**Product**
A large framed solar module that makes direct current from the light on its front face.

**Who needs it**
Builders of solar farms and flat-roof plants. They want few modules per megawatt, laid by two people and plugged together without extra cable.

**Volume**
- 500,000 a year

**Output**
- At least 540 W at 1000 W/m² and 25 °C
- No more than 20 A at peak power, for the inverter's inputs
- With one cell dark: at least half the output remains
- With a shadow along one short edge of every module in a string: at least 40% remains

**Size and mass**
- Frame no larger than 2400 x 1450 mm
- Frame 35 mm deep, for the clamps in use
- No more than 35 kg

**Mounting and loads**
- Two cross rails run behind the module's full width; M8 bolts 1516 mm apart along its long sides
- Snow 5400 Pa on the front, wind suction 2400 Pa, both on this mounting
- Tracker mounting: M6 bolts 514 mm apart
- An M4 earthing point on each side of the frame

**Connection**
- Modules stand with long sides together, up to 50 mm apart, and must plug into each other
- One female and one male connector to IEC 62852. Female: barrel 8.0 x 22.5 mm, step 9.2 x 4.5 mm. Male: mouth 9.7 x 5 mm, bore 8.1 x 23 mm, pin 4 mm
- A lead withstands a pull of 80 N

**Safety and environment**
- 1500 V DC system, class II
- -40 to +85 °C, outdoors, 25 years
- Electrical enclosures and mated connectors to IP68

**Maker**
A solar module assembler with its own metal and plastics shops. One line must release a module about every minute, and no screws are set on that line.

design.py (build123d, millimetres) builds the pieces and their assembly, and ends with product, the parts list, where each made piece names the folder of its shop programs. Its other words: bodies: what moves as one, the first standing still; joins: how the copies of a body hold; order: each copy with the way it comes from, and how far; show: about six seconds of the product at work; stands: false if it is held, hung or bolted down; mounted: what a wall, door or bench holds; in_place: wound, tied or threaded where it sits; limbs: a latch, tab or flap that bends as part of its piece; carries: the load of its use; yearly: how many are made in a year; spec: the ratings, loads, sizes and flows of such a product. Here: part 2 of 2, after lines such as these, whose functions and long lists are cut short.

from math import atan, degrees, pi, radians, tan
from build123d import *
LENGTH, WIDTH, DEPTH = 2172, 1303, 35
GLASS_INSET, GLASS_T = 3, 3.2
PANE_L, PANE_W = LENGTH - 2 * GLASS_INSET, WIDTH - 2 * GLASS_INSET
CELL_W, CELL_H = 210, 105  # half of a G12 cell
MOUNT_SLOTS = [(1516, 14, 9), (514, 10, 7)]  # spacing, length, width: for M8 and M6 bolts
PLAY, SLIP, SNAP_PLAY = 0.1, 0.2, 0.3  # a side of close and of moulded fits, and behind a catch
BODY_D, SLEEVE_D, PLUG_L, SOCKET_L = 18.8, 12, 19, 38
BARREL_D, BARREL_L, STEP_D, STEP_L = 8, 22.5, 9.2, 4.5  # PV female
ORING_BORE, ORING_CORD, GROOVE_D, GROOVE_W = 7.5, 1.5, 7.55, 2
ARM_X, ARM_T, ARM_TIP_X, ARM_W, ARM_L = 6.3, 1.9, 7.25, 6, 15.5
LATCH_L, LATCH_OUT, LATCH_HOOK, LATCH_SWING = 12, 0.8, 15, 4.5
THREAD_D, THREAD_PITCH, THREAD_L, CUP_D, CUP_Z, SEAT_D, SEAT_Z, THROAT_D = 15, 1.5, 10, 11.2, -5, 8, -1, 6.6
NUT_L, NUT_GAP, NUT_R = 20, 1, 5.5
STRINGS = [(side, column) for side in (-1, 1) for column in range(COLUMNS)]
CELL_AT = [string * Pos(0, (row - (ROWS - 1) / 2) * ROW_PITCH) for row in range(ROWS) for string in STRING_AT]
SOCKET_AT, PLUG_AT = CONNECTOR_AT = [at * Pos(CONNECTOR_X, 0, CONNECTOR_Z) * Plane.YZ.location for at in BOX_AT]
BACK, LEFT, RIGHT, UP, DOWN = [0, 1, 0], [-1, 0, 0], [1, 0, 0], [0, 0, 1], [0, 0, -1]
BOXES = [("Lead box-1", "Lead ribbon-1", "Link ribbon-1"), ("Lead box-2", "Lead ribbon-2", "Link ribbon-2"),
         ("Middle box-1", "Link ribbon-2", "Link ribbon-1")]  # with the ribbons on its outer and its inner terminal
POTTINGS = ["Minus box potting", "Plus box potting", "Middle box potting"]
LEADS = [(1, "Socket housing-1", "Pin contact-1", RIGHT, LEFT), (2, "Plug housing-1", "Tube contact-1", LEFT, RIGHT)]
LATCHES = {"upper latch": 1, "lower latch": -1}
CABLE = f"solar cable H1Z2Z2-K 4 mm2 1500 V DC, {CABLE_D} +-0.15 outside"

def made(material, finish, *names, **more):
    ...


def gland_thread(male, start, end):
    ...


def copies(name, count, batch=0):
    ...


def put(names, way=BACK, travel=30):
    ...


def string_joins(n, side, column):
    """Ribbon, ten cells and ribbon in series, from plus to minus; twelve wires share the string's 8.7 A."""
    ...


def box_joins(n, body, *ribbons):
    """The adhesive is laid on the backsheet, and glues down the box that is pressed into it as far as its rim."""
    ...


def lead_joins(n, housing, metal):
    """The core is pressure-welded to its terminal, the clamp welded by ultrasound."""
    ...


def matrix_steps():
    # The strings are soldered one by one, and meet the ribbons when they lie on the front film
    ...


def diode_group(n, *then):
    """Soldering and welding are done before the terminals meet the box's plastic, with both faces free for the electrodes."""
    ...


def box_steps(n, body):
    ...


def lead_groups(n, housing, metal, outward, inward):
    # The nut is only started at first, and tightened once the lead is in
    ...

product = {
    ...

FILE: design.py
    "pieces": {
        "Glass": {"bought": f"tempered low-iron solar glass {PANE_L} x {PANE_W} x {GLASS_T}", "material": "glass",
                  "finish": "clear", "grams": 22470},
        "Half cell": {"bought": f"monocrystalline solar half cell {CELL_W} x {CELL_H}, 0.592 V 8.73 A",
                      "material": "crystal silicon", "finish": "#0c0c0e plastic", "grams": 8.2},
        "Bypass diode": {"bought": "trench Schottky bypass diode 45 V 60 A (2 x 30), drop 0.32 V at 17.5 A when hot, junction 200 C, TO-263AB",
                         "finish": "black plastic", "grams": 1.4},
        "Cable core": {"bought": CABLE, "material": "copper", "finish": "tin", "grams": 10},
        "Cable jacket": {"bought": CABLE, "material": "rubber", "finish": "black rubber", "grams": 7},
        "O-ring": {"bought": f"ORING {ORING_BORE}x{ORING_CORD}", "material": "silicone", "finish": "red rubber"},
        **made("rubber EPDM", "clear", "Front encapsulant", "Rear encapsulant"),
        **made("polyester film", "white plastic", "Backsheet"),
        **made("copper ETP", "tin", "Plus wire", "Link wire", "Minus wire", "End ribbon"),
        **made("copper ETP", "tin", "Lead ribbon", "Link ribbon", "Pin contact", set=True),
        **made("copper ETP", "tin", "Outer terminal", "Inner terminal", "Minus outer terminal", "Minus inner terminal"),
        **made("aluminium 6061-T6", "aluminium", "Long rail", "Short rail", set=True),
        **made("aluminium 6061-T6", "aluminium", "Corner key"),
        **made("silicone", "white rubber", "Long seal", "Short seal", "Box adhesive", *POTTINGS),
        **made("PEI V0", "black plastic", "Lead box", "Middle box", set=True),
        **made("PEI V0", "black plastic", "Box lid", "Cable clamp"),
        **made("PC V0", "black plastic", "Plug housing", "Socket housing", threads=gland_thread(True, -THREAD_L, 0)),
        **made("PA6 V0", "black plastic", "Gland nut", threads=gland_thread(False, -NUT_GAP, -THREAD_L - THREAD_PITCH)),
        **made("PA6 V0", "black plastic", "Claw ring", set=True),
        **made("silicone", "black rubber", "Gland seal", "Grommet"),
        **made("beryllium copper", "tin", "Tube contact", set=True),
    },
    "bodies": {"module": []},
    "joins": [
        *[join for n, string in enumerate(STRINGS) for join in string_joins(n, *string)],
        # No glue is spread: the films melt, bond and cure under vacuum at 145 C
        ["Glass-1", "Front encapsulant-1", "glue"], ["Front encapsulant-1", "Rear encapsulant-1", "glue"],
        ["Rear encapsulant-1", "Backsheet-1", "glue"],
        *[[cell, f"{face} encapsulant-1", "glue"] for cell in copies("Half cell", len(CELL_AT)) for face in ("Front", "Rear")],
        # Seals, box adhesive and potting go in liquid and are their own adhesive
        *[[f"{kind} seal-{n}", on, "glue"] for kind in ("Long", "Short") for n in (1, 2)
          for on in (f"{kind} rail-{n}", "Glass-1", "Backsheet-1")],
        *[[on, f"Corner key-{key}", how] for key, short, long in ((1, 1, 2), (2, 1, 1), (3, 2, 1), (4, 2, 2))
          for on in (f"Short rail-{short}", f"Long rail-{long}") for how in ("press", "stake")],
        *[join for n, entry in enumerate(BOXES, 1) for join in box_joins(n, *entry)],
        *[join for entry in LEADS for join in lead_joins(*entry[:3])],
    ],
    "order": [
        *[group for entry in LEADS for group in lead_groups(*entry)],
        diode_group(3), {"group": "box 3", "steps": box_steps(3, "Middle box-1")},
        {"group": "matrix", "steps": matrix_steps()},
        {"group": "top", "steps": [{"put": ["Short rail-1"]}, put("Corner key-1", LEFT, 50), put("Corner key-2", RIGHT, 50)]},
        {"group": "bottom", "steps": [{"put": ["Short rail-2"]}, put("Corner key-3", RIGHT, 50), put("Corner key-4", LEFT, 50)]},
        {"put": ["Glass-1"]}, put("Front encapsulant-1"), put("@matrix"), put("Rear encapsulant-1"), put("Backsheet-1"),
        put("Long rail-1", RIGHT, 50), put("Long rail-2", LEFT, 50), put("@top", UP, 50), put("@bottom", DOWN, 50),
        # The sealant goes into the grooves before the rails are pressed on, and cures afterwards
        {"put": copies("Long seal", 2), "in_place": "poured"}, {"put": copies("Short seal", 2), "in_place": "poured"},
        {"put": copies("Box adhesive", 3), "in_place": "poured"}, put("@box 1"), put("@box 2"), put("@box 3"),
        {"put": [f"{name}-1" for name in POTTINGS], "in_place": "poured"},
        put(copies("Box lid", 3)),
    ],
    "limbs": [{"name": name, "of": "Plug housing-1", "range": [0, LATCH_SWING], "axis": [0, -side, 0],
               "at": (PLUG_AT * Pos(side * (ARM_X + ARM_T / 2), 0, PLUG_L)).position,
               "box": [[min(side * SLEEVE_D, side * BODY_D) / 2, -ARM_W, PLUG_L + PLAY],
                       [max(side * SLEEVE_D, side * BODY_D) / 2, ARM_W, PLUG_L + BARREL_L]]} for name, side in LATCHES.items()],
    "show": [{"move": dict.fromkeys(LATCHES, angle), "seconds": 1.5} for angle in (LATCH_SWING, 0) * 2],
    "stands": False,
    # Four M8 bolts hold these on two cross rails. Full snow bows the laminate onto those, which take 6 kN of it
    # directly and leave 145 MPa in the frame. They belong to the installation and are not drawn
    "mounted": copies("Long rail", 2),
    "carries": [{"on": ["Glass-1"], "newtons": 15300, "way": BACK}],  # 5400 Pa of snow
    # Class II; the string's fuse, 30 A at most, and its isolator belong to the installation.
    "spec": {"size": [None, None, LENGTH], "grams": 31600, "watts": 600, "volts": 34.4, "amps": 17.45, "system_volts": 1500, "ip": 68,
             "mates": [["Plug housing-1", "PV female"], ["Socket housing-1", "PV male"],
                       *[["Long rail-1", f"holes {spacing}"] for spacing, _, _ in MOUNT_SLOTS]]},
}
